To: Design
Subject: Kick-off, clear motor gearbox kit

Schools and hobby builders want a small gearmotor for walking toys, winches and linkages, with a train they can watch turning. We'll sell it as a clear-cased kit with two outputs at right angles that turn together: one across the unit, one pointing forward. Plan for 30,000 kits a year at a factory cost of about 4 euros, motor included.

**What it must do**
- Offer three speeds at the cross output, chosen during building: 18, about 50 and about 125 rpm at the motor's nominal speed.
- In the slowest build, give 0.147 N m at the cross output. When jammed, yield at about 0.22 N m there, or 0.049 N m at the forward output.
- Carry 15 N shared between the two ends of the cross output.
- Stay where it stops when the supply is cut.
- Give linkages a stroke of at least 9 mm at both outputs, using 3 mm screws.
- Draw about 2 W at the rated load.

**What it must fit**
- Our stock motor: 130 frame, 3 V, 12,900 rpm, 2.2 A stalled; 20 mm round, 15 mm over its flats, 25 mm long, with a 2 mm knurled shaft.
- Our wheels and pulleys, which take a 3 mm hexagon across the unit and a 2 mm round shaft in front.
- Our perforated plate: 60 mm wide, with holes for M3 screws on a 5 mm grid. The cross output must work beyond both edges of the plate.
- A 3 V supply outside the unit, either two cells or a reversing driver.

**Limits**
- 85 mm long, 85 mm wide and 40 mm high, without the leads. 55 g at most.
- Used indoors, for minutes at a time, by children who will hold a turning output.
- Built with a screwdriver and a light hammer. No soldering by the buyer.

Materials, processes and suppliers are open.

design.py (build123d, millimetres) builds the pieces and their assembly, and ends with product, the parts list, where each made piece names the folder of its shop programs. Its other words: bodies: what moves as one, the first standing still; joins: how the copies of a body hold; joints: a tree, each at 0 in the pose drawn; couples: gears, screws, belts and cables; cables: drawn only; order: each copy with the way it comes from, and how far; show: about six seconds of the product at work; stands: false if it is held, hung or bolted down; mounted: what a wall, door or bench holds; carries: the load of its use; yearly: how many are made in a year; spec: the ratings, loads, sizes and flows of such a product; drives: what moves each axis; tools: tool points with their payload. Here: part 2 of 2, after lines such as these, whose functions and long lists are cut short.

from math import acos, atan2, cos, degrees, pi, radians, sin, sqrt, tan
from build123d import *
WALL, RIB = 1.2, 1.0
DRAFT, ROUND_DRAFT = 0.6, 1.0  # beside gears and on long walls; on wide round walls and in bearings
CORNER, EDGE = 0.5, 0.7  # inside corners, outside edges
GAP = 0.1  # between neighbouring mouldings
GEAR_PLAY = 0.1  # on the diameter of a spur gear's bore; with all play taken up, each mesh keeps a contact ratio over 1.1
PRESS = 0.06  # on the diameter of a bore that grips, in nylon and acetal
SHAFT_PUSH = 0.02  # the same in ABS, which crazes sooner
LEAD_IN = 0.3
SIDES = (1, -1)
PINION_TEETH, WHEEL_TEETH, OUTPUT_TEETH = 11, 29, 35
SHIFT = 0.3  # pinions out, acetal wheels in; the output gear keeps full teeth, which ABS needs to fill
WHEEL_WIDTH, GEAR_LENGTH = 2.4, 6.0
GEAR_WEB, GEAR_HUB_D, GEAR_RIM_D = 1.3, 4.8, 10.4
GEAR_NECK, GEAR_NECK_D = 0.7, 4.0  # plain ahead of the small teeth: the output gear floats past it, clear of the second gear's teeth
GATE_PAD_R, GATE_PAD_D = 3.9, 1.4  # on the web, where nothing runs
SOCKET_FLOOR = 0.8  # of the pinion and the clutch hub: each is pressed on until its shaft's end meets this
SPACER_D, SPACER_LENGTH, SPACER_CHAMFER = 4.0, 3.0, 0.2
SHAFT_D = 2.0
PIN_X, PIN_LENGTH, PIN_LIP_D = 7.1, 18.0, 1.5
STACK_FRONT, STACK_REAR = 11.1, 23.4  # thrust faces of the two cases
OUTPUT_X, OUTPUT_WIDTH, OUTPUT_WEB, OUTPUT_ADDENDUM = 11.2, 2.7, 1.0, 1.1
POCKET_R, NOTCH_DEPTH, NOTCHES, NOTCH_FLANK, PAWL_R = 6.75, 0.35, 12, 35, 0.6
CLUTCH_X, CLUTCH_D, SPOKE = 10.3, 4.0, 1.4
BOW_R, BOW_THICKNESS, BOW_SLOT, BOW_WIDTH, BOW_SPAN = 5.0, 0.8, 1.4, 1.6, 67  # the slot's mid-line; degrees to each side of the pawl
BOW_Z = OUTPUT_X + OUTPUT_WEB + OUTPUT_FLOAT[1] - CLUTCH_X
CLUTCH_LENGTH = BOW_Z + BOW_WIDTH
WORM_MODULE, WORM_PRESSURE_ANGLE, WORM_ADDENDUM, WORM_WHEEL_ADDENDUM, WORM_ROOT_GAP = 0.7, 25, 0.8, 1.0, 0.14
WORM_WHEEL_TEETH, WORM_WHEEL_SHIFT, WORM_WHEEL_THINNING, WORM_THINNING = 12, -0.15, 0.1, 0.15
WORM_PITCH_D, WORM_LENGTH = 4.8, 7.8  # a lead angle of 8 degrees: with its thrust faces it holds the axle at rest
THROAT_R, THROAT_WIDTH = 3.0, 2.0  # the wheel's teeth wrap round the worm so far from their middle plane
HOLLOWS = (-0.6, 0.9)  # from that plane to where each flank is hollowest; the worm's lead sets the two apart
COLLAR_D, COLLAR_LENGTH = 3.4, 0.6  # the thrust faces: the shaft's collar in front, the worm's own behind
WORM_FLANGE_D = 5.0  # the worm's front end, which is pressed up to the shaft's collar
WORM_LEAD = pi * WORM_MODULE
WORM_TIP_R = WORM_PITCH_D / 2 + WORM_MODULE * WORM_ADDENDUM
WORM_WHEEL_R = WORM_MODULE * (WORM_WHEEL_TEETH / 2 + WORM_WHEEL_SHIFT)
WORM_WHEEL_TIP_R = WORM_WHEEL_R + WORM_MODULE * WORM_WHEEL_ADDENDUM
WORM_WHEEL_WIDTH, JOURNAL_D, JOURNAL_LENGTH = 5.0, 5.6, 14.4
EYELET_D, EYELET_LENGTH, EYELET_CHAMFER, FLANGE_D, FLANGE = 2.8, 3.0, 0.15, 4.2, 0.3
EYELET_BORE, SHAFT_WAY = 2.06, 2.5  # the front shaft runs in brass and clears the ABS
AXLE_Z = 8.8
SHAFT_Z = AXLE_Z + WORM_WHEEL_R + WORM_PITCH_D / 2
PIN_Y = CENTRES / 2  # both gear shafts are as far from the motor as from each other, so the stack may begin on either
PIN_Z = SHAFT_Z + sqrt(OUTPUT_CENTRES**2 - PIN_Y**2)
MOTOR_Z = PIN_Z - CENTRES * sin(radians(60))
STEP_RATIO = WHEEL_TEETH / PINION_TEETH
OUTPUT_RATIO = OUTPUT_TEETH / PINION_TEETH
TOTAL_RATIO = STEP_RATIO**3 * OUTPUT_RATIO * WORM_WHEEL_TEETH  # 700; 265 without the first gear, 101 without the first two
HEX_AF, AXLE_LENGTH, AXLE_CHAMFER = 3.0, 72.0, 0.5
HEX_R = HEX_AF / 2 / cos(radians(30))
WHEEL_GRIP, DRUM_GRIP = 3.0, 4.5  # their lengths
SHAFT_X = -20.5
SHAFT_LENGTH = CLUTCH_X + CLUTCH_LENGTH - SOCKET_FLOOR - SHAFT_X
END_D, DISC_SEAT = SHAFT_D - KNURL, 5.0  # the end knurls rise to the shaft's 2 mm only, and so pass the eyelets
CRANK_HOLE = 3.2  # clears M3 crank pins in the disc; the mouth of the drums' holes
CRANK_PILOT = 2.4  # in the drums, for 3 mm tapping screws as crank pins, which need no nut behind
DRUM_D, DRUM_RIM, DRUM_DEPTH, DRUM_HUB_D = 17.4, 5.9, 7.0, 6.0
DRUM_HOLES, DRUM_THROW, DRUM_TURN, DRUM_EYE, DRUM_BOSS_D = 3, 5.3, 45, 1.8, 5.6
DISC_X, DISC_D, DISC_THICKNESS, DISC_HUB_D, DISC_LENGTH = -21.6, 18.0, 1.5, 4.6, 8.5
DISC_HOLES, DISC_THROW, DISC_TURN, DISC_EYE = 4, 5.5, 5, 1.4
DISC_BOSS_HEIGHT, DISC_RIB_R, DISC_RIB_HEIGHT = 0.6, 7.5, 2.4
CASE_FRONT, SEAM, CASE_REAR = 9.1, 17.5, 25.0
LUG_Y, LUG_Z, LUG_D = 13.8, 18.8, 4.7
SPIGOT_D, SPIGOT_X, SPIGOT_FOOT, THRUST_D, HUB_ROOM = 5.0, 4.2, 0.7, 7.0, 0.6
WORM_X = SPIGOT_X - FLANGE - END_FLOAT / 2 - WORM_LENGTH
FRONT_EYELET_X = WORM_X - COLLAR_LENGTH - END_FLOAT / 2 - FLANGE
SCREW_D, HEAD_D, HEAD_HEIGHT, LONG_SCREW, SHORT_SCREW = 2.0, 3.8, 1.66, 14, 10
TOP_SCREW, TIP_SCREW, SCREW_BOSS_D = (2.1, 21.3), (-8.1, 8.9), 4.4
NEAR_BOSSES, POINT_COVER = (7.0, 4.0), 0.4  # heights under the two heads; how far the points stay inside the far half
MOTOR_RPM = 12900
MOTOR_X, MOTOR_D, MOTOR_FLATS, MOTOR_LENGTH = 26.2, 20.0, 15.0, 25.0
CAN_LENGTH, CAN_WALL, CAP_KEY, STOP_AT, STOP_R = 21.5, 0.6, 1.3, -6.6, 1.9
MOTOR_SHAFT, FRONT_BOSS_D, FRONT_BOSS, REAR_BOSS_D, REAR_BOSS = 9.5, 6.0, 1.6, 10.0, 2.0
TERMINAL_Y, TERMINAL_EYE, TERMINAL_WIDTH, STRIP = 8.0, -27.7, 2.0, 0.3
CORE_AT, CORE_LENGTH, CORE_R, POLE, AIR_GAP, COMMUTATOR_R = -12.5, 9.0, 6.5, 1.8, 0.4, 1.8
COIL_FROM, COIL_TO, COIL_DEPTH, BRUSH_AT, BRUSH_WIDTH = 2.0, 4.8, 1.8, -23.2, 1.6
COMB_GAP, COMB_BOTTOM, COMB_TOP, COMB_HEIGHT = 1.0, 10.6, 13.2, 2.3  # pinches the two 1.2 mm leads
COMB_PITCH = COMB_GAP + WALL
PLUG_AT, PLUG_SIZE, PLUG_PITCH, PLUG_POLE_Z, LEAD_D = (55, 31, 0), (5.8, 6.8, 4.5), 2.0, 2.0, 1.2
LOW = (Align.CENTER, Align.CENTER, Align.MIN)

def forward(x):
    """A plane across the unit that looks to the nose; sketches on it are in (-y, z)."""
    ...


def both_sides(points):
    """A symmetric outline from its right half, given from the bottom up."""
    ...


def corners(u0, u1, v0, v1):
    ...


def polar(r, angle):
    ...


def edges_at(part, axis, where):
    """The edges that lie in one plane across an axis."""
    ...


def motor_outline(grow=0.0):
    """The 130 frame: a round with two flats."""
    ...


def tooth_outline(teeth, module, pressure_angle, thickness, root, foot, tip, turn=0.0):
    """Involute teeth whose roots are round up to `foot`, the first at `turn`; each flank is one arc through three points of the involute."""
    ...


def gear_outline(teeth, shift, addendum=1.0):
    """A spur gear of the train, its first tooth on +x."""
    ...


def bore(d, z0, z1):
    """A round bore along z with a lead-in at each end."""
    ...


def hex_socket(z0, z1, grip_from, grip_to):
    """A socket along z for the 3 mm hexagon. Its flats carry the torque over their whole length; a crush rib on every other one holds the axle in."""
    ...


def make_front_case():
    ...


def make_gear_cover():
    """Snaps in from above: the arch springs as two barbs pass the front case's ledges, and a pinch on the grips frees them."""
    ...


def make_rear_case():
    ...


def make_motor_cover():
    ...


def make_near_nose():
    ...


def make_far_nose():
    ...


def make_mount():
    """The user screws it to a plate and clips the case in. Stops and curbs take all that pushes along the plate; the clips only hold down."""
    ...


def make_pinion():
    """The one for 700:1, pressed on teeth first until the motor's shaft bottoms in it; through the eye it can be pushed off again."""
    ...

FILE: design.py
def make_compound_gear():
    wheel = GEAR_LENGTH - WHEEL_WIDTH
    with BuildPart() as gear:
        Cylinder(GEAR_NECK_D / 2, GEAR_NECK, align=LOW)
        extrude(Plane.XY.offset(GEAR_NECK) * gear_outline(PINION_TEETH, SHIFT), wheel - GEAR_NECK)
        extrude(Plane.XY.offset(wheel) * gear_outline(WHEEL_TEETH, -SHIFT), WHEEL_WIDTH)
        with BuildSketch(Plane.XY.offset(wheel + GEAR_WEB)):
            Circle(GEAR_RIM_D / 2)
            Circle(GEAR_HUB_D / 2, mode=Mode.SUBTRACT)
        extrude(amount=WHEEL_WIDTH, mode=Mode.SUBTRACT)
        fillet(edges_at(gear, Axis.Z, wheel + GEAR_WEB), CORNER)
        with BuildSketch(Plane.XY.offset(wheel + GEAR_WEB)):
            with Locations((GATE_PAD_R, 0)):
                Circle(GATE_PAD_D / 2)
        extrude(amount=WHEEL_WIDTH - GEAR_WEB - GAP, taper=5)
        add(bore(SHAFT_D + GEAR_PLAY, 0, GEAR_LENGTH), mode=Mode.SUBTRACT)
    return gear.part


def notch():
    """A shallow vee along +x, with a round bottom for a pawl of the clutch."""
    flank = radians(NOTCH_FLANK)
    point = POCKET_R + NOTCH_DEPTH + PAWL_R * (1 / cos(flank) - 1)
    with BuildSketch() as vee:
        Polygon((point, 0), *((point - WALL, s * WALL / tan(flank)) for s in SIDES), align=None)
        fillet(vee.vertices().sort_by(Axis.X)[-1], PAWL_R)
    return vee.sketch


def make_output_gear():
    with BuildPart() as gear:
        extrude(gear_outline(OUTPUT_TEETH, 0, OUTPUT_ADDENDUM), OUTPUT_WIDTH)
        with BuildSketch(Plane.XY.offset(OUTPUT_WEB)):
            Circle(POCKET_R)
            with PolarLocations(0, NOTCHES):
                add(notch())
        extrude(amount=OUTPUT_WIDTH, mode=Mode.SUBTRACT)
        with Locations((0, 0, OUTPUT_WEB)):
            CounterSinkHole((CLUTCH_D + GEAR_PLAY) / 2, (CLUTCH_D + GEAR_PLAY) / 2 + 0.2, OUTPUT_WEB, 90)
    return gear.part


def make_clutch_hub():
    """Two closed bows whose pawls lie unstrained in the output gear's notches; on a jam they click past, at 49 mN m when greased.

    Each pawl sits in the middle of its bow, so the driving force neither wedges nor lifts it, and it slips alike both ways.
    """
    with BuildPart() as hub:
        Cylinder(CLUTCH_D / 2, BOW_Z, align=LOW)
        chamfer(hub.edges().group_by(Axis.Z)[0], 0.2)
        with BuildSketch(Plane.XY.offset(BOW_Z)) as bows:
            with BuildLine(mode=Mode.PRIVATE) as arc:
                CenterArc((0, 0), BOW_R, -BOW_SPAN, 2 * BOW_SPAN)
            with PolarLocations(0, 2):
                SlotArc(arc.wire(), BOW_SLOT + 2 * BOW_THICKNESS)
            with PolarLocations(POCKET_R + NOTCH_DEPTH - PAWL_R, 2):
                Circle(PAWL_R - 0.01)
            Rectangle(2 * BOW_R, SPOKE)
            Circle(CLUTCH_D / 2)
            fillet([v for v in bows.vertices() if 0.01 < abs(v.Y) < SPOKE], CORNER)
            with PolarLocations(0, 2):
                SlotArc(arc.wire(), BOW_SLOT, mode=Mode.SUBTRACT)
        extrude(amount=BOW_WIDTH)
        with Locations(Plane.XY.rotated((180, 0, 0))):
            CounterSinkHole((END_D - PRESS) / 2, END_D / 2 + LEAD_IN, CLUTCH_LENGTH - SOCKET_FLOOR, 90)
    return hub.part


def make_worm():
    """Single start, right hand; a crest points along +x where it crosses the axle."""
    pitch_r, slope = WORM_PITCH_D / 2, tan(radians(WORM_PRESSURE_ANGLE))
    root = pitch_r - WORM_WHEEL_ADDENDUM * WORM_MODULE - WORM_ROOT_GAP
    half_gap = (WORM_LEAD / 2 + WORM_THINNING) / 2
    start, end = COLLAR_LENGTH, WORM_LENGTH - COLLAR_LENGTH
    with BuildPart() as worm:
        with BuildSketch(Plane.XZ):
            Polygon((0, start), (root - 0.05, start), (WORM_TIP_R, start + 0.7), (WORM_TIP_R, end - 0.7), (root - 0.05, end), (0, end), align=None)
        revolve(axis=Axis.Z)
        with BuildLine(mode=Mode.PRIVATE) as turn:
            Helix(WORM_LEAD, WORM_LEAD, pitch_r)
        with BuildSketch(Plane.XZ, mode=Mode.PRIVATE) as groove:
            Polygon(*((r, s * (half_gap + (r - pitch_r) * slope)) for r, s in ((root, -1), (WORM_TIP_R + GAP, -1), (WORM_TIP_R + GAP, 1), (root, 1))), align=None)
            fillet(groove.vertices().group_by(Axis.X)[0], 0.3)
        cutter = sweep(Plane.XZ * groove.sketch_local, turn.line, is_frenet=True, mode=Mode.PRIVATE)
        turns = round(WORM_LENGTH / 2 / WORM_LEAD) + 1
        for k in range(-turns, turns):
            with Locations((0, 0, -WORM_X + (k - 0.5) * WORM_LEAD)):
                add(cutter, mode=Mode.SUBTRACT)
        for z, d in ((0, WORM_FLANGE_D), (end, COLLAR_D)):
            with Locations((0, 0, z)):
                Cylinder(d / 2, COLLAR_LENGTH, align=LOW)
        add(bore(SHAFT_D - PRESS, 0, WORM_LENGTH), mode=Mode.SUBTRACT)
    return worm.part


def worm_wheel_outline(z):
    """The wheel's teeth at z from their middle plane. Each flank follows the worm's lead and wraps round its thread,
    from the place where it is hollowest toward -z; toward +z it runs on straight, so that the wheel leaves its mould and slides into mesh."""
    slope, pitch = tan(radians(WORM_PRESSURE_ANGLE)), WORM_MODULE * WORM_WHEEL_TEETH / 2
    ahead, behind = (slope * min(z - hollow, 0) ** 2 / (2 * THROAT_R) for hollow in HOLLOWS)
    thickness = WORM_MODULE * (pi / 2 + 2 * WORM_WHEEL_SHIFT * slope) - WORM_WHEEL_THINNING + ahead + behind
    rise = min(z, 0) ** 2 / (2 * THROAT_R + 2 * WORM_MODULE)
    root = WORM_WHEEL_R - WORM_MODULE * WORM_ADDENDUM - WORM_ROOT_GAP + rise
    foot = pitch * cos(radians(WORM_PRESSURE_ANGLE)) + rise / 2 + 0.01
    turn = (ahead - behind) / 2 / pitch
    return tooth_outline(WORM_WHEEL_TEETH, WORM_MODULE, WORM_PRESSURE_ANGLE, thickness, root, foot, WORM_WHEEL_TIP_R, turn)


def make_worm_wheel():
    """Half-throated teeth between two journals; the socket takes a 3 mm hexagon."""
    end, face = JOURNAL_LENGTH / 2, WORM_WHEEL_WIDTH / 2
    with BuildPart() as wheel:
        for k in range(-4, 3):
            with BuildSketch(Plane.XY.offset(k * THROAT_WIDTH / 4)):
                add(worm_wheel_outline(k * THROAT_WIDTH / 4))
        loft()
        for z, to in ((-THROAT_WIDTH, -face), (THROAT_WIDTH / 2, face)):
            extrude(Plane.XY.offset(z) * worm_wheel_outline(z), to - z, dir=(0, 0, 1))
        with BuildSketch(Plane.XZ):
            r = JOURNAL_D / 2 - (end - face) * tan(radians(ROUND_DRAFT))
            Polygon((0, face), (JOURNAL_D / 2, face), (r, end - 0.2), (r - 0.2, end), (0, end), align=None)
            mirror(about=Plane.XZ)
        revolve(axis=Axis.Z)
        add(hex_socket(-end, end, -WHEEL_GRIP / 2, WHEEL_GRIP / 2), mode=Mode.SUBTRACT)
        with Locations((0, 0, 0), Rotation(180, 0, 0)), Locations((0, 0, end - 0.4)):
            Cone(HEX_AF / 2 - GAP, HEX_AF / 2 + LEAD_IN, 0.4, align=LOW, mode=Mode.SUBTRACT)
    return wheel.part


# ---- Crank plates
def make_crank_drum():
    """The outer face lies on z = 0; the socket takes a 3 mm hexagon. Only the hub stands past the rim, which clears a plate 60 wide by 1.3."""
    with BuildPart() as drum:
        with BuildSketch():
            Circle(DRUM_D / 2 - DRUM_RIM * tan(radians(DRAFT)))
        extrude(amount=DRUM_RIM, taper=-DRAFT)
        fillet(drum.edges().group_by(Axis.Z)[0], CORNER)
        with BuildSketch(Plane.XY.offset(WALL)):
            Circle(DRUM_D / 2 - WALL)
        extrude(amount=DRUM_RIM - WALL, taper=-DRAFT, mode=Mode.SUBTRACT)
        fillet(edges_at(drum, Axis.Z, WALL), CORNER)
        with BuildSketch(Plane.XY.offset(WALL)):
            with PolarLocations(DRUM_THROW, DRUM_HOLES, 180 / DRUM_HOLES):
                Rectangle(DRUM_THROW, RIB + GAP)
        extrude(amount=DRUM_RIM - WALL, taper=DRAFT)
        with BuildSketch(Plane.XY.offset(WALL)):
            with PolarLocations(DRUM_THROW, DRUM_HOLES):
                Circle(DRUM_BOSS_D / 2)
        extrude(amount=DRUM_RIM - WALL, taper=DRAFT)
        with BuildSketch(Plane.XY.offset(WALL)):
            Circle(DRUM_HUB_D / 2)
        extrude(amount=DRUM_DEPTH - WALL, taper=DRAFT)
        with BuildSketch():
            with PolarLocations(DRUM_THROW, DRUM_HOLES):
                Circle(CRANK_PILOT / 2)
        extrude(amount=DRUM_DEPTH, taper=-DRAFT, mode=Mode.SUBTRACT)
        with PolarLocations(DRUM_THROW, DRUM_HOLES):
            Cone(CRANK_HOLE / 2, CRANK_PILOT / 2, WALL / 2, align=LOW, mode=Mode.SUBTRACT)
        add(hex_socket(WALL, DRUM_DEPTH, WALL, WALL + DRUM_GRIP), rotation=(0, 0, 30), mode=Mode.SUBTRACT)
        with Locations((0, 0, DRUM_DEPTH - 0.4)):
            Cone(HEX_AF / 2, HEX_AF / 2 + 0.4, 0.4, align=LOW, mode=Mode.SUBTRACT)
        Hole(DRUM_EYE / 2)
    return drum.part


def make_crank_disc():
    """The front face lies on z = 0; the socket takes the 2 mm shaft and its knurled end."""
    socket = DISC_LENGTH - (SHAFT_X - DISC_X)
    with BuildPart() as disc:
        Cylinder(DISC_D / 2, DISC_THICKNESS, align=LOW)
        fillet(disc.edges().group_by(Axis.Z)[0], 0.4)
        with BuildSketch(Plane.XY.offset(DISC_THICKNESS)):
            Circle(DISC_HUB_D / 2)
        extrude(amount=DISC_LENGTH - DISC_THICKNESS, taper=ROUND_DRAFT)
        fillet(edges_at(disc, Axis.Z, DISC_THICKNESS).sort_by(SortBy.LENGTH)[0], CORNER)
        with BuildSketch(Plane.XY.offset(DISC_THICKNESS)):
            with PolarLocations(DISC_THROW, DISC_HOLES, 180 / DISC_HOLES):
                Circle(CRANK_HOLE / 2 + RIB)
        extrude(amount=DISC_BOSS_HEIGHT, taper=5)
        for plane in (Plane.XZ, Plane.YZ):
            with BuildSketch(plane):
                Polygon(*both_sides([(DISC_RIB_R, DISC_THICKNESS), (DISC_HUB_D / 2 - CORNER, DISC_THICKNESS + DISC_RIB_HEIGHT)]), align=None)
            extrude(amount=RIB / 2, both=True)
        with Locations(Plane.XY.rotated((180, 0, 0))), PolarLocations(DISC_THROW, DISC_HOLES, 180 / DISC_HOLES):
            CounterSinkHole(CRANK_HOLE / 2, CRANK_HOLE / 2 + LEAD_IN, 2 * DISC_THICKNESS, 90)
        with Locations((0, 0, DISC_LENGTH)):
            CounterSinkHole((SHAFT_D - SHAFT_PUSH) / 2, SHAFT_D / 2 + LEAD_IN, socket - DISC_SEAT + LEAD_IN, 90)
            Hole((END_D - SHAFT_PUSH) / 2, socket)
        Hole(DISC_EYE / 2)
    return disc.part


# ---- Metal parts
def make_hex_axle():
    with BuildPart() as axle:
        with BuildSketch():
            RegularPolygon(HEX_AF / 2, 6, major_radius=False)
        extrude(amount=AXLE_LENGTH)
        with BuildSketch(Plane.XZ):
            end = HEX_R - AXLE_CHAMFER
            Polygon((0, 0), (end, 0), (end + 1, 1), (end + 1, AXLE_LENGTH - 1), (end, AXLE_LENGTH), (0, AXLE_LENGTH), align=None)
        revolve(axis=Axis.Z, mode=Mode.INTERSECT)
    return axle.part


def shaft_profile():
    """Half the front shaft's section, as (r, z): a reduced seat at each end, and the collar that the worm stops on."""
    r, end, worm, rear = SHAFT_D / 2, END_D / 2, WORM_X - SHAFT_X, CLUTCH_X - SHAFT_X
    collar = [(r, worm - COLLAR_LENGTH), (COLLAR_D / 2, worm - COLLAR_LENGTH), (COLLAR_D / 2, worm), (r, worm)]
    return [(0, 0), (end - 0.2, 0), (end, 0.2), (end, DISC_SEAT), (r, DISC_SEAT + LEAD_IN), *collar, (r, rear - LEAD_IN), (end, rear),
            (end, SHAFT_LENGTH - 0.2), (end - 0.2, SHAFT_LENGTH), (0, SHAFT_LENGTH)]


def make_front_shaft():
    """Knurled under the disc, the worm and the clutch hub; the three seats are drawn as they are before knurling"""
    with BuildPart() as shaft:
        with BuildSketch(Plane.XZ):
            Polygon(*shaft_profile(), align=None)
        revolve(axis=Axis.Z)
    return shaft.part


def make_eyelet():
    """The flange lies below z = 0 and takes the worm's thrust. The collar that it faces keeps it in its seat."""
    with BuildPart() as eyelet:
        Cylinder(EYELET_D / 2, EYELET_LENGTH, align=LOW)
        chamfer(eyelet.edges().group_by(Axis.Z)[-1], EYELET_CHAMFER)
        with Locations((0, 0, -FLANGE)):
            Cylinder(FLANGE_D / 2, FLANGE, align=LOW)
        Hole(EYELET_BORE / 2)
    return eyelet.part


def make_spacer():
    with BuildPart() as spacer:
        Cylinder(SPACER_D / 2, SPACER_LENGTH, align=LOW)
        chamfer(spacer.edges().filter_by(GeomType.CIRCLE), SPACER_CHAMFER)
        Hole((SHAFT_D + GAP) / 2)
    return spacer.part


# ---- Bought parts
def make_gear_shaft():
    with BuildPart() as pin:
        Cylinder(SHAFT_D / 2, PIN_LENGTH, align=LOW)
        chamfer(pin.edges().filter_by(GeomType.CIRCLE), 0.2)
    return pin.part


def tapping_screw(length):
    with BuildPart() as screw:
        with BuildSketch(Plane.XZ):
            with BuildLine():
                Polyline((1.1, HEAD_HEIGHT), (0, HEAD_HEIGHT), (0, -length), (0.2, -length), (SCREW_D / 2, 1.6 - length),
                         (SCREW_D / 2, 0), (HEAD_D / 2, 0), (HEAD_D / 2, 0.7))
                RadiusArc((HEAD_D / 2, 0.7), (1.1, HEAD_HEIGHT), -1.1)
            make_face()
        revolve(axis=Axis.Z)
        for plane in (Plane.XZ, Plane.YZ):
            with BuildSketch(plane):
                Polygon(*both_sides([(0.4, 0.4), (1.2, HEAD_HEIGHT)]), align=None)
            extrude(amount=0.25, both=True, mode=Mode.SUBTRACT)
    return screw.part


def make_long_screw():
    return tapping_screw(LONG_SCREW)


def make_short_screw():
    return tapping_screw(SHORT_SCREW)


def cap_keys():
    """Where the end cap keys into the can: on both rounds and both flats."""
    with BuildPart() as keys:
        with BuildSketch(Plane.XY.offset(-CAN_LENGTH)):
            Rectangle(2 * MOTOR_D, 3)
            Rectangle(4, 2 * MOTOR_D)
            add(motor_outline(), mode=Mode.INTERSECT)
            add(motor_outline(-CAN_WALL), mode=Mode.SUBTRACT)
        extrude(amount=CAP_KEY)
    return keys.part


def make_motor_can():
    """The front face lies on z = 0 and the shaft points along +z."""
    with BuildPart() as can:
        extrude(motor_outline(), -CAN_LENGTH)
        fillet(can.faces().sort_by(Axis.Z)[-1].edges(), EDGE)
        extrude(Plane.XY.offset(-CAN_WALL) * motor_outline(-CAN_WALL), -CAN_LENGTH, mode=Mode.SUBTRACT)
        Cylinder(FRONT_BOSS_D / 2, FRONT_BOSS, align=LOW)
        Hole(SHAFT_D / 2 + 0.02)
        add(cap_keys(), mode=Mode.SUBTRACT)
        # Punched stops for the magnets
        with BuildSketch(Plane.YZ):
            with Locations((0, STOP_AT)):
                Circle(STOP_R)
                Rectangle(3 * STOP_R, 2 * STOP_R, align=(Align.CENTER, Align.MAX), mode=Mode.SUBTRACT)
        extrude(amount=MOTOR_D, both=True, mode=Mode.SUBTRACT)
    return can.part


def make_motor_cap():
    with BuildPart() as cap:
        extrude(Plane.XY.offset(-MOTOR_LENGTH) * motor_outline(), MOTOR_LENGTH - CAN_LENGTH)
        fillet(cap.faces().sort_by(Axis.Z)[0].edges(), 0.4)
        extrude(Plane.XY.offset(WALL - MOTOR_LENGTH) * motor_outline(-1), MOTOR_LENGTH, mode=Mode.SUBTRACT)
        add(cap_keys())
        with Locations((0, 0, -MOTOR_LENGTH - REAR_BOSS)):
            Cylinder(REAR_BOSS_D / 2, REAR_BOSS, align=LOW)
        Hole(SHAFT_D / 2 + 0.02)
        with BuildSketch(Plane.XY.offset(-MOTOR_LENGTH)):
            with PolarLocations(TERMINAL_Y, 2):
                Rectangle(STRIP, TERMINAL_WIDTH)
        extrude(amount=WALL, mode=Mode.SUBTRACT)
    return cap.part


def make_motor_magnet():
    inner = CORE_R + AIR_GAP
    with BuildPart() as magnet:
        with BuildSketch(Plane.XY.offset(CORE_AT)):
            Circle(MOTOR_D / 2 - CAN_WALL)
            Circle(inner, mode=Mode.SUBTRACT)
            Polygon(*corners(inner / 2, MOTOR_D, AIR_GAP - CORE_R, CORE_R - AIR_GAP), align=None, mode=Mode.INTERSECT)
        extrude(amount=STOP_AT - CORE_AT, both=True)
    return magnet.part


def make_motor_brush():
    """A leaf that lies on the commutator, in one with its solder tab."""
    half, back = TERMINAL_WIDTH / 2, COMMUTATOR_R + STRIP
    with BuildPart() as brush:
        with BuildSketch(Plane.YZ.offset(TERMINAL_Y)):
            Polygon(*corners(-half, half, TERMINAL_EYE, BRUSH_AT), align=None)
            Polygon(*corners(-half, back, BRUSH_AT, BRUSH_AT + BRUSH_WIDTH), align=None)
            with Locations((0, TERMINAL_EYE)):
                Circle(half)
                Circle(half / 2, mode=Mode.SUBTRACT)
        extrude(amount=STRIP / 2, both=True)
        with BuildSketch(Plane.XY.offset(BRUSH_AT)):
            Polygon(*corners(-half, TERMINAL_Y, COMMUTATOR_R, back), align=None)
        extrude(amount=BRUSH_WIDTH)
    return brush.part


def make_motor_armature():
    """Shaft, three-pole core with its coils, and a sleeve at each end; the rear one is the commutator."""
    coil_end = CORE_LENGTH / 2 + COIL_DEPTH
    with BuildPart() as armature:
        with BuildSketch(Plane.XY.offset(CORE_AT)):
            Circle(CORE_R)
            Circle(CORE_R - POLE / 2, mode=Mode.SUBTRACT)
            with PolarLocations(CORE_R, 3, 60):
                Rectangle(2 * POLE, POLE, mode=Mode.SUBTRACT)
            with PolarLocations(0, 3):
                Rectangle(CORE_R - AIR_GAP, POLE, align=(Align.MIN, Align.CENTER))
            Circle(COIL_FROM - GAP)
        extrude(amount=CORE_LENGTH / 2, both=True)
        for angle in (0, 120, 240):
            with BuildSketch(Plane.YZ.rotated((0, 0, angle)).offset(COIL_FROM)):
                with Locations((0, CORE_AT)):
                    RectangleRounded(POLE + 2 * COIL_DEPTH, 2 * coil_end, COIL_DEPTH)
            extrude(amount=COIL_TO - COIL_FROM)
        for r, z0, z1 in ((SHAFT_D / 2, -MOTOR_LENGTH - REAR_BOSS, MOTOR_SHAFT), (COMMUTATOR_R, WALL + GAP - MOTOR_LENGTH, CORE_AT - coil_end),
                          (COMMUTATOR_R, CORE_AT + coil_end, -CAN_WALL - GAP)):
            with Locations((0, 0, z0)):
                Cylinder(r, z1 - z0, align=LOW)
        chamfer(armature.edges().group_by(Axis.Z)[-1], LEAD_IN)
    return armature.part


def make_plug():
    """A two-pole housing with a key on top; the leads come in from -y."""
    width, length, height = PLUG_SIZE
    with BuildPart() as plug:
        Box(width, length, height - 0.7, align=LOW)
        Box(1.2, length, height, align=LOW)
        with BuildSketch(Plane.XZ.offset(-length / 2)):
            with Locations((0, PLUG_POLE_Z)), GridLocations(PLUG_PITCH, 0, 2, 1):
                Rectangle(0.9, 0.9)
        extrude(amount=4, mode=Mode.SUBTRACT)
    return plug.part


# ---- Placing
def along_x(x, y, z, turn=0.0):
    """Lays a piece's z axis along +x; its x axis points `turn` degrees up from +y."""
    return Plane((x, y, z), x_dir=(0, *polar(1, radians(turn))), z_dir=(1, 0, 0)).location


def along_y(x, y, z, turn=0.0, way=1):
    """Lays a piece's z axis along +y or -y; its x axis points `turn` degrees up from +x."""
    return Plane((x, y, z), x_dir=(cos(radians(turn)), 0, sin(radians(turn))), z_dir=(0, way, 0)).location


def meshed(turn, driver, follower, teeth):
    """How far a wheel is turned to take the pinion that stands at `turn`; the centres are (y, z)."""
    line = degrees(atan2(follower[1] - driver[1], follower[0] - driver[0]))
    return line + 180 + 180 / teeth + (line - turn) * PINION_TEETH / teeth


MOTOR_AXIS, NEAR_AXIS, FAR_AXIS, SHAFT_AXIS = (0, MOTOR_Z), (-PIN_Y, PIN_Z), (PIN_Y, PIN_Z), (0, SHAFT_Z)
GEAR_1_TURN = meshed(0, MOTOR_AXIS, NEAR_AXIS, WHEEL_TEETH)
GEAR_2_TURN = meshed(GEAR_1_TURN, NEAR_AXIS, FAR_AXIS, WHEEL_TEETH)
GEAR_3_TURN = meshed(GEAR_2_TURN, FAR_AXIS, NEAR_AXIS, WHEEL_TEETH)
OUTPUT_TURN = meshed(GEAR_3_TURN, NEAR_AXIS, SHAFT_AXIS, OUTPUT_TEETH)
GEAR_1_X, GEAR_3_X = STACK_REAR - GAP - GEAR_LENGTH, STACK_FRONT + GAP
GEAR_2_X = (GEAR_1_X + GEAR_3_X) / 2
PINION_X = MOTOR_X - MOTOR_SHAFT - SOCKET_FLOOR
DRUM_Y = AXLE_LENGTH / 2 + WALL

if __name__ == "__main__":
    gear, drum, spacer, pin, screw = make_compound_gear(), make_crank_drum(), make_spacer(), make_gear_shaft(), make_long_screw()
    eyelet, magnet, brush = make_eyelet(), make_motor_magnet(), make_motor_brush()
    motor = forward(MOTOR_X).location * Pos(0, MOTOR_Z)
    assembly = Compound(children=[
        Location() * make_front_case(),  # Front case-1
        Location() * make_rear_case(),  # Rear case-1
        Location() * make_gear_cover(),  # Gear cover-1
        Location() * make_motor_cover(),  # Motor cover-1
        Location() * make_near_nose(),  # Near nose-1
        Location() * make_far_nose(),  # Far nose-1
        Location() * make_mount(),  # Mount-1
        *[forward(CASE_FRONT).location * Pos(s * LUG_Y, LUG_Z) * screw for s in SIDES],  # Long screw
        along_y(TOP_SCREW[0], -NEAR_BOSSES[0], TOP_SCREW[1], 30, -1) * screw,  # Long screw-3
        along_y(TIP_SCREW[0], -NEAR_BOSSES[1], TIP_SCREW[1], 45, -1) * make_short_screw(),  # Short screw-1
        *[along_x(PIN_X, *axis) * pin for axis in (NEAR_AXIS, FAR_AXIS)],  # Gear shaft
        *[along_x(x, *FAR_AXIS) * spacer for x in (GEAR_3_X, STACK_REAR - GAP - SPACER_LENGTH)],  # Spacer
        along_x(SPIGOT_X, *SHAFT_AXIS) * eyelet,  # Eyelet-1
        forward(FRONT_EYELET_X).location * Pos(SHAFT_AXIS) * eyelet,  # Eyelet-2
        motor * make_motor_can(),  # Motor can-1
        motor * make_motor_cap(),  # Motor cap-1
        *[motor * Rot(0, 0, a) * magnet for a in (0, 180)],  # Motor magnet
        *[motor * Rot(0, 0, a) * brush for a in (0, 180)],  # Motor brush
        motor * make_motor_armature(),  # Motor armature-1
        along_x(PINION_X, *MOTOR_AXIS) * make_pinion(),  # Pinion-1
        along_x(GEAR_1_X, *NEAR_AXIS, GEAR_1_TURN) * gear,  # Compound gear-1
        along_x(GEAR_2_X, *FAR_AXIS, GEAR_2_TURN) * gear,  # Compound gear-2
        along_x(GEAR_3_X, *NEAR_AXIS, GEAR_3_TURN) * gear,  # Compound gear-3
        along_x(OUTPUT_X, *SHAFT_AXIS, OUTPUT_TURN) * make_output_gear(),  # Output gear-1
        along_x(CLUTCH_X, *SHAFT_AXIS, OUTPUT_TURN) * make_clutch_hub(),  # Clutch hub-1
        along_x(SHAFT_X, *SHAFT_AXIS) * make_front_shaft(),  # Front shaft-1
        along_x(WORM_X, *SHAFT_AXIS, -90) * make_worm(),  # Worm-1
        along_x(DISC_X, *SHAFT_AXIS, DISC_TURN) * make_crank_disc(),  # Crank disc-1
        along_y(0, 0, AXLE_Z, DRUM_TURN - 30) * make_worm_wheel(),  # Worm wheel-1
        along_y(0, -AXLE_LENGTH / 2, AXLE_Z, DRUM_TURN - 30) * make_hex_axle(),  # Hex axle-1
        *[along_y(0, -s * DRUM_Y, AXLE_Z, DRUM_TURN, s) * drum for s in SIDES],  # Crank drum
        Pos(PLUG_AT) * make_plug(),  # Plug-1
    ])

MOTOR = f"130 brushed DC motor 3 V, {MOTOR_RPM} rpm, 2.2 A stalled, knurled shaft"  # the knurl under the pinion isn't drawn
PAYLOAD_KG = 1.5
MOTOR_FIXED = ["Motor can-1", "Motor cap-1", "Motor magnet-1", "Motor magnet-2", "Motor brush-1", "Motor brush-2"]
FRONT, REAR, NEAR, FAR, DOWN, UP = [-1, 0, 0], [1, 0, 0], [0, -1, 0], [0, 1, 0], [0, 0, -1], [0, 0, 1]


def moulded(folder, material="ABS", finish="clear"):
    return {"folder": folder, "material": material, "finish": finish}


def on_x_axis(name, axis, x):
    return {"name": name, "type": "hinge", "on": "case", "moves": name, "at": [x, *axis], "axis": REAR}


def lead(side, finish):
    """From the eye of a motor tab, down through the comb, to its pole of the plug; the near lead first arches over the motor's boss, 4 clear of the shaft."""
    eye, pole, back = MOTOR_X - TERMINAL_EYE, PLUG_AT[0] + side * PLUG_PITCH / 2, PLUG_AT[1] - PLUG_SIZE[1] / 2
    slot = TERMINAL_Y if side > 0 else TERMINAL_Y - COMB_PITCH
    arch = [] if side > 0 else [[[eye, -TERMINAL_Y, MOTOR_Z], UP], [[eye, (slot - TERMINAL_Y) / 2, MOTOR_Z + (slot + TERMINAL_Y) / 2], FAR]]
    way = [*arch, *([[eye, slot, z], DOWN] for z in (MOTOR_Z, COMB_TOP, COMB_BOTTOM)),
           [[pole, slot + COMB_BOTTOM - PLUG_POLE_Z, PLUG_POLE_Z], FAR], [[pole, back, PLUG_POLE_Z], FAR]]
    return {"d": LEAD_D, "finish": finish, "through": [["case", *point] for point in way]}


product = {
    "name": "Clear",
    "yearly": 30000,

    "pieces": {
        "Front case": moulded("front_case"),
        "Rear case": moulded("rear_case"),
        "Gear cover": moulded("gear_cover"),
        "Motor cover": moulded("motor_cover"),
        "Near nose": moulded("near_nose"),
        "Far nose": moulded("far_nose"),
        "Mount": moulded("mount"),  # the kit's second mount, for the upper rails, stays in the box and is left out
        "Crank drum": moulded("crank_drum"),
        "Crank disc": moulded("crank_disc"),
        "Output gear": moulded("output_gear"),
        # The pinions for 265:1 and 101:1 have the same socket, with their teeth one and two wheels further forward; they stay in the box
        "Pinion": moulded("pinion", "PA6", "white plastic"),
        "Worm": moulded("worm", "PA6", "white plastic"),
        "Compound gear": moulded("compound_gear", "acetal (POM)", "white plastic"),
        "Clutch hub": moulded("clutch_hub", "acetal (POM)", "white plastic"),
        "Worm wheel": moulded("worm_wheel", "acetal (POM)", "#2238c8 plastic"),
        "Hex axle": {"folder": "hex_axle", "material": "heat-treated steel 42CrMo4", "finish": "nickel"},
        "Front shaft": {"folder": "front_shaft", "material": "cold-heading steel C10C", "finish": "nickel"},
        # Two spacers take the place of a gear that is left out; the two more that 265:1 needs stay in the box
        "Spacer": {"folder": "spacer", "material": "cold-heading steel C10C", "finish": "zinc steel"},
        "Eyelet": {"folder": "eyelet", "material": "brass C260", "finish": "nickel"},
        "Gear shaft": {"bought": f"ISO2338 2x{PIN_LENGTH:.0f}"},
        "Long screw": {"bought": f"TAPPING 2x{LONG_SCREW}", "finish": "zinc steel"},
        "Short screw": {"bought": f"TAPPING 2x{SHORT_SCREW}", "finish": "nickel"},
        "Motor can": {"bought": MOTOR, "material": "steel", "finish": "zinc steel", "grams": 6.0},
        "Motor cap": {"bought": MOTOR, "material": "PA6", "finish": "#c9c5a8 plastic", "grams": 0.7},
        "Motor magnet": {"bought": MOTOR, "material": "ferrite", "finish": "#303234 plastic", "grams": 1.9},
        "Motor brush": {"bought": MOTOR, "material": "phosphor bronze", "finish": "brass", "grams": 0.05},
        "Motor armature": {"bought": MOTOR, "material": "steel", "finish": "steel", "grams": 6.4},
        "Plug": {"bought": "keyed two-pole crimp plug, 2 mm pitch, 3 A", "material": "PA6", "finish": "white plastic", "grams": 0.2},
    },
    "bodies": {
        "case": ["Front case-1"],
        "rotor": ["Motor armature-1", "Pinion-1"],
        "first gear": ["Compound gear-1"],
        "second gear": ["Compound gear-2"],
        "third gear": ["Compound gear-3"],
        # On a jam the output gear turns on the clutch hub, endlessly and either way; here the two move as one
        "front shaft": ["Front shaft-1", "Worm-1", "Clutch hub-1", "Output gear-1", "Crank disc-1"],
        "axle": ["Hex axle-1", "Worm wheel-1", "Crank drum-1", "Crank drum-2"],
    },
    "joins": [
        ["Pinion-1", "Motor armature-1", "press"],
        *[[copy, "Front shaft-1", "press"] for copy in ("Worm-1", "Clutch hub-1", "Crank disc-1")],
        *[[copy, "Hex axle-1", "press"] for copy in ("Worm wheel-1", "Crank drum-1", "Crank drum-2")],
        ["Gear cover-1", "Front case-1", "snap"],
        ["Motor cover-1", "Rear case-1", "snap"],
        ["Mount-1", "Front case-1", "snap"],
    ],
    "joints": [
        {"name": "axle", "type": "hinge", "on": "case", "moves": "axle", "at": [0, 0, AXLE_Z], "axis": NEAR},
        on_x_axis("front shaft", SHAFT_AXIS, 0),
        on_x_axis("third gear", NEAR_AXIS, GEAR_3_X + GEAR_LENGTH / 2),
        on_x_axis("second gear", FAR_AXIS, GEAR_2_X + GEAR_LENGTH / 2),
        on_x_axis("first gear", NEAR_AXIS, GEAR_1_X + GEAR_LENGTH / 2),
        on_x_axis("rotor", MOTOR_AXIS, MOTOR_X + MOTOR_LENGTH / 2),
    ],
    "couples": [
        {"follows": "front shaft", "drive": "axle", "ratio": WORM_WHEEL_TEETH, "between": ["Worm-1", "Worm wheel-1"]},
        {"follows": "third gear", "drive": "front shaft", "ratio": -OUTPUT_RATIO, "between": ["Compound gear-3", "Output gear-1"]},
        {"follows": "second gear", "drive": "third gear", "ratio": -STEP_RATIO, "between": ["Compound gear-2", "Compound gear-3"]},
        {"follows": "first gear", "drive": "second gear", "ratio": -STEP_RATIO, "between": ["Compound gear-1", "Compound gear-2"]},
        {"follows": "rotor", "drive": "first gear", "ratio": -STEP_RATIO, "between": ["Pinion-1", "Compound gear-1"]},
    ],
    # Greased (friction 0.1), the worm stage passes 0.38, with its collar, eyelets and journals counted.
    # The motor gives 0.9 mN m x 700 x 0.68 (spur meshes) x 0.38 = 0.163 N m at its best efficiency.
    # The rated torque takes 32 mN m at the clutch, which slips at 49 (39 to 59 as mouldings scatter) and so sets the peak: 49 x 12 x 0.38.
    "drives": [{"joint": "axle", "by": ["Motor can-1", "Motor armature-1"], "rated": 0.147, "peak": 0.22, "speed": round(MOTOR_RPM * 6 / TOTAL_RATIO)}],
    "tools": [{"on": f"Crank drum-{k + 1}", "at": [DRUM_THROW * cos(radians(DRUM_TURN)), -s * DRUM_Y, AXLE_Z + DRUM_THROW * sin(radians(DRUM_TURN))],
               "payload_kg": PAYLOAD_KG / 2} for k, s in enumerate(SIDES)],
    "carries": [{"on": ["Crank drum-1", "Crank drum-2"], "newtons": 10 * PAYLOAD_KG}],
    # One rail: 3 V from two cells or an H-bridge outside the kit, with their own switch; 0.2 A idle, 0.8 A as the clutch slips at 700:1 and 1.6 A at 265:1, 2.2 A stalled.
    # The kit's lead still needs a covered resettable fuse, not drawn yet, that holds 0.9 A and trips at 1.8 A, since at 101:1 a jam stalls the motor before the clutch slips.
    # It reaches the motor's two tabs through the plug and two 0.25 mm2 leads; reversing it reverses both outputs, and cutting it stops them.
    "cables": [lead(1, "red plastic"), lead(-1, "black plastic")],
    # The kit's tube of plastic-safe silicone grease is part of the rating. 0.3 g goes on as the pieces go in:
    # on the worm and both its thrust faces, the eyelets, the wheel's teeth and journals, the clutch's notches, the gear shafts and all spur teeth.
    "order": [
        {"put": ["Front case-1"]},
        {"put": ["Eyelet-1"], "from": FRONT, "travel": 6},
        {"group": "worm shaft", "steps": [{"put": ["Front shaft-1"]}, {"put": ["Worm-1"], "from": REAR, "travel": 22}]},  # up to the collar
        {"put": ["@worm shaft"], "from": FRONT, "travel": 14},
        {"put": ["Eyelet-2"], "from": FRONT, "travel": 19},
        {"put": ["Far nose-1"], "from": FAR, "travel": 16},
        {"put": ["Worm wheel-1"], "from": NEAR, "travel": 20},
        {"put": ["Near nose-1"], "from": NEAR, "travel": 18},
        {"put": ["Long screw-3", "Short screw-1"], "from": NEAR, "travel": 18},
        {"put": ["Output gear-1"], "from": REAR, "travel": 10},
        {"put": ["Clutch hub-1"], "from": REAR, "travel": 10},
        {"put": ["Crank disc-1"], "from": FRONT, "travel": 10},  # while the open case lets the shaft's rear end be backed up
        {"put": ["Gear shaft-1", "Gear shaft-2"], "from": REAR, "travel": 14},
        *[{"put": [copy], "from": REAR, "travel": 16} for copy in ("Spacer-1", "Compound gear-3", "Compound gear-2", "Spacer-2", "Compound gear-1")],
        {"put": ["Rear case-1"], "from": REAR, "travel": 12},
        {"put": ["Long screw-1", "Long screw-2"], "from": FRONT, "travel": 16},
        {"group": "motor", "steps": [{"put": [*MOTOR_FIXED, "Motor armature-1"]}, {"put": ["Pinion-1"], "from": FRONT, "travel": 10}]},
        {"put": ["@motor"], "from": REAR, "travel": 36},  # with its leads and their plug already soldered on
        {"put": ["Motor cover-1"], "from": REAR, "travel": 22},  # the plug goes through its round hole first
        {"put": ["Gear cover-1"], "from": UP, "travel": 10},
        {"put": ["Hex axle-1"], "from": NEAR, "travel": 46},
        {"put": ["Crank drum-1"], "from": NEAR, "travel": 9},
        {"put": ["Crank drum-2"], "from": FAR, "travel": 9},
        {"put": ["Mount-1"], "from": DOWN, "travel": 16},
        {"put": ["Plug-1"], "from": FAR, "travel": 10},
    ],
    "show": [{"move": {"axle": 440}, "seconds": 4, "steady": True}, {"move": {"axle": 220}, "seconds": 2, "steady": True}],
    "stands": False,
    "mounted": ["Mount-1"],
    "spec": {
        "grams": 45,
        "volts": 3,
        "watts": 2,
        "loads": [{"joint": "axle", "newton_metres": 0.22}, {"joint": "front shaft", "newton_metres": 0.049}],
    },
}
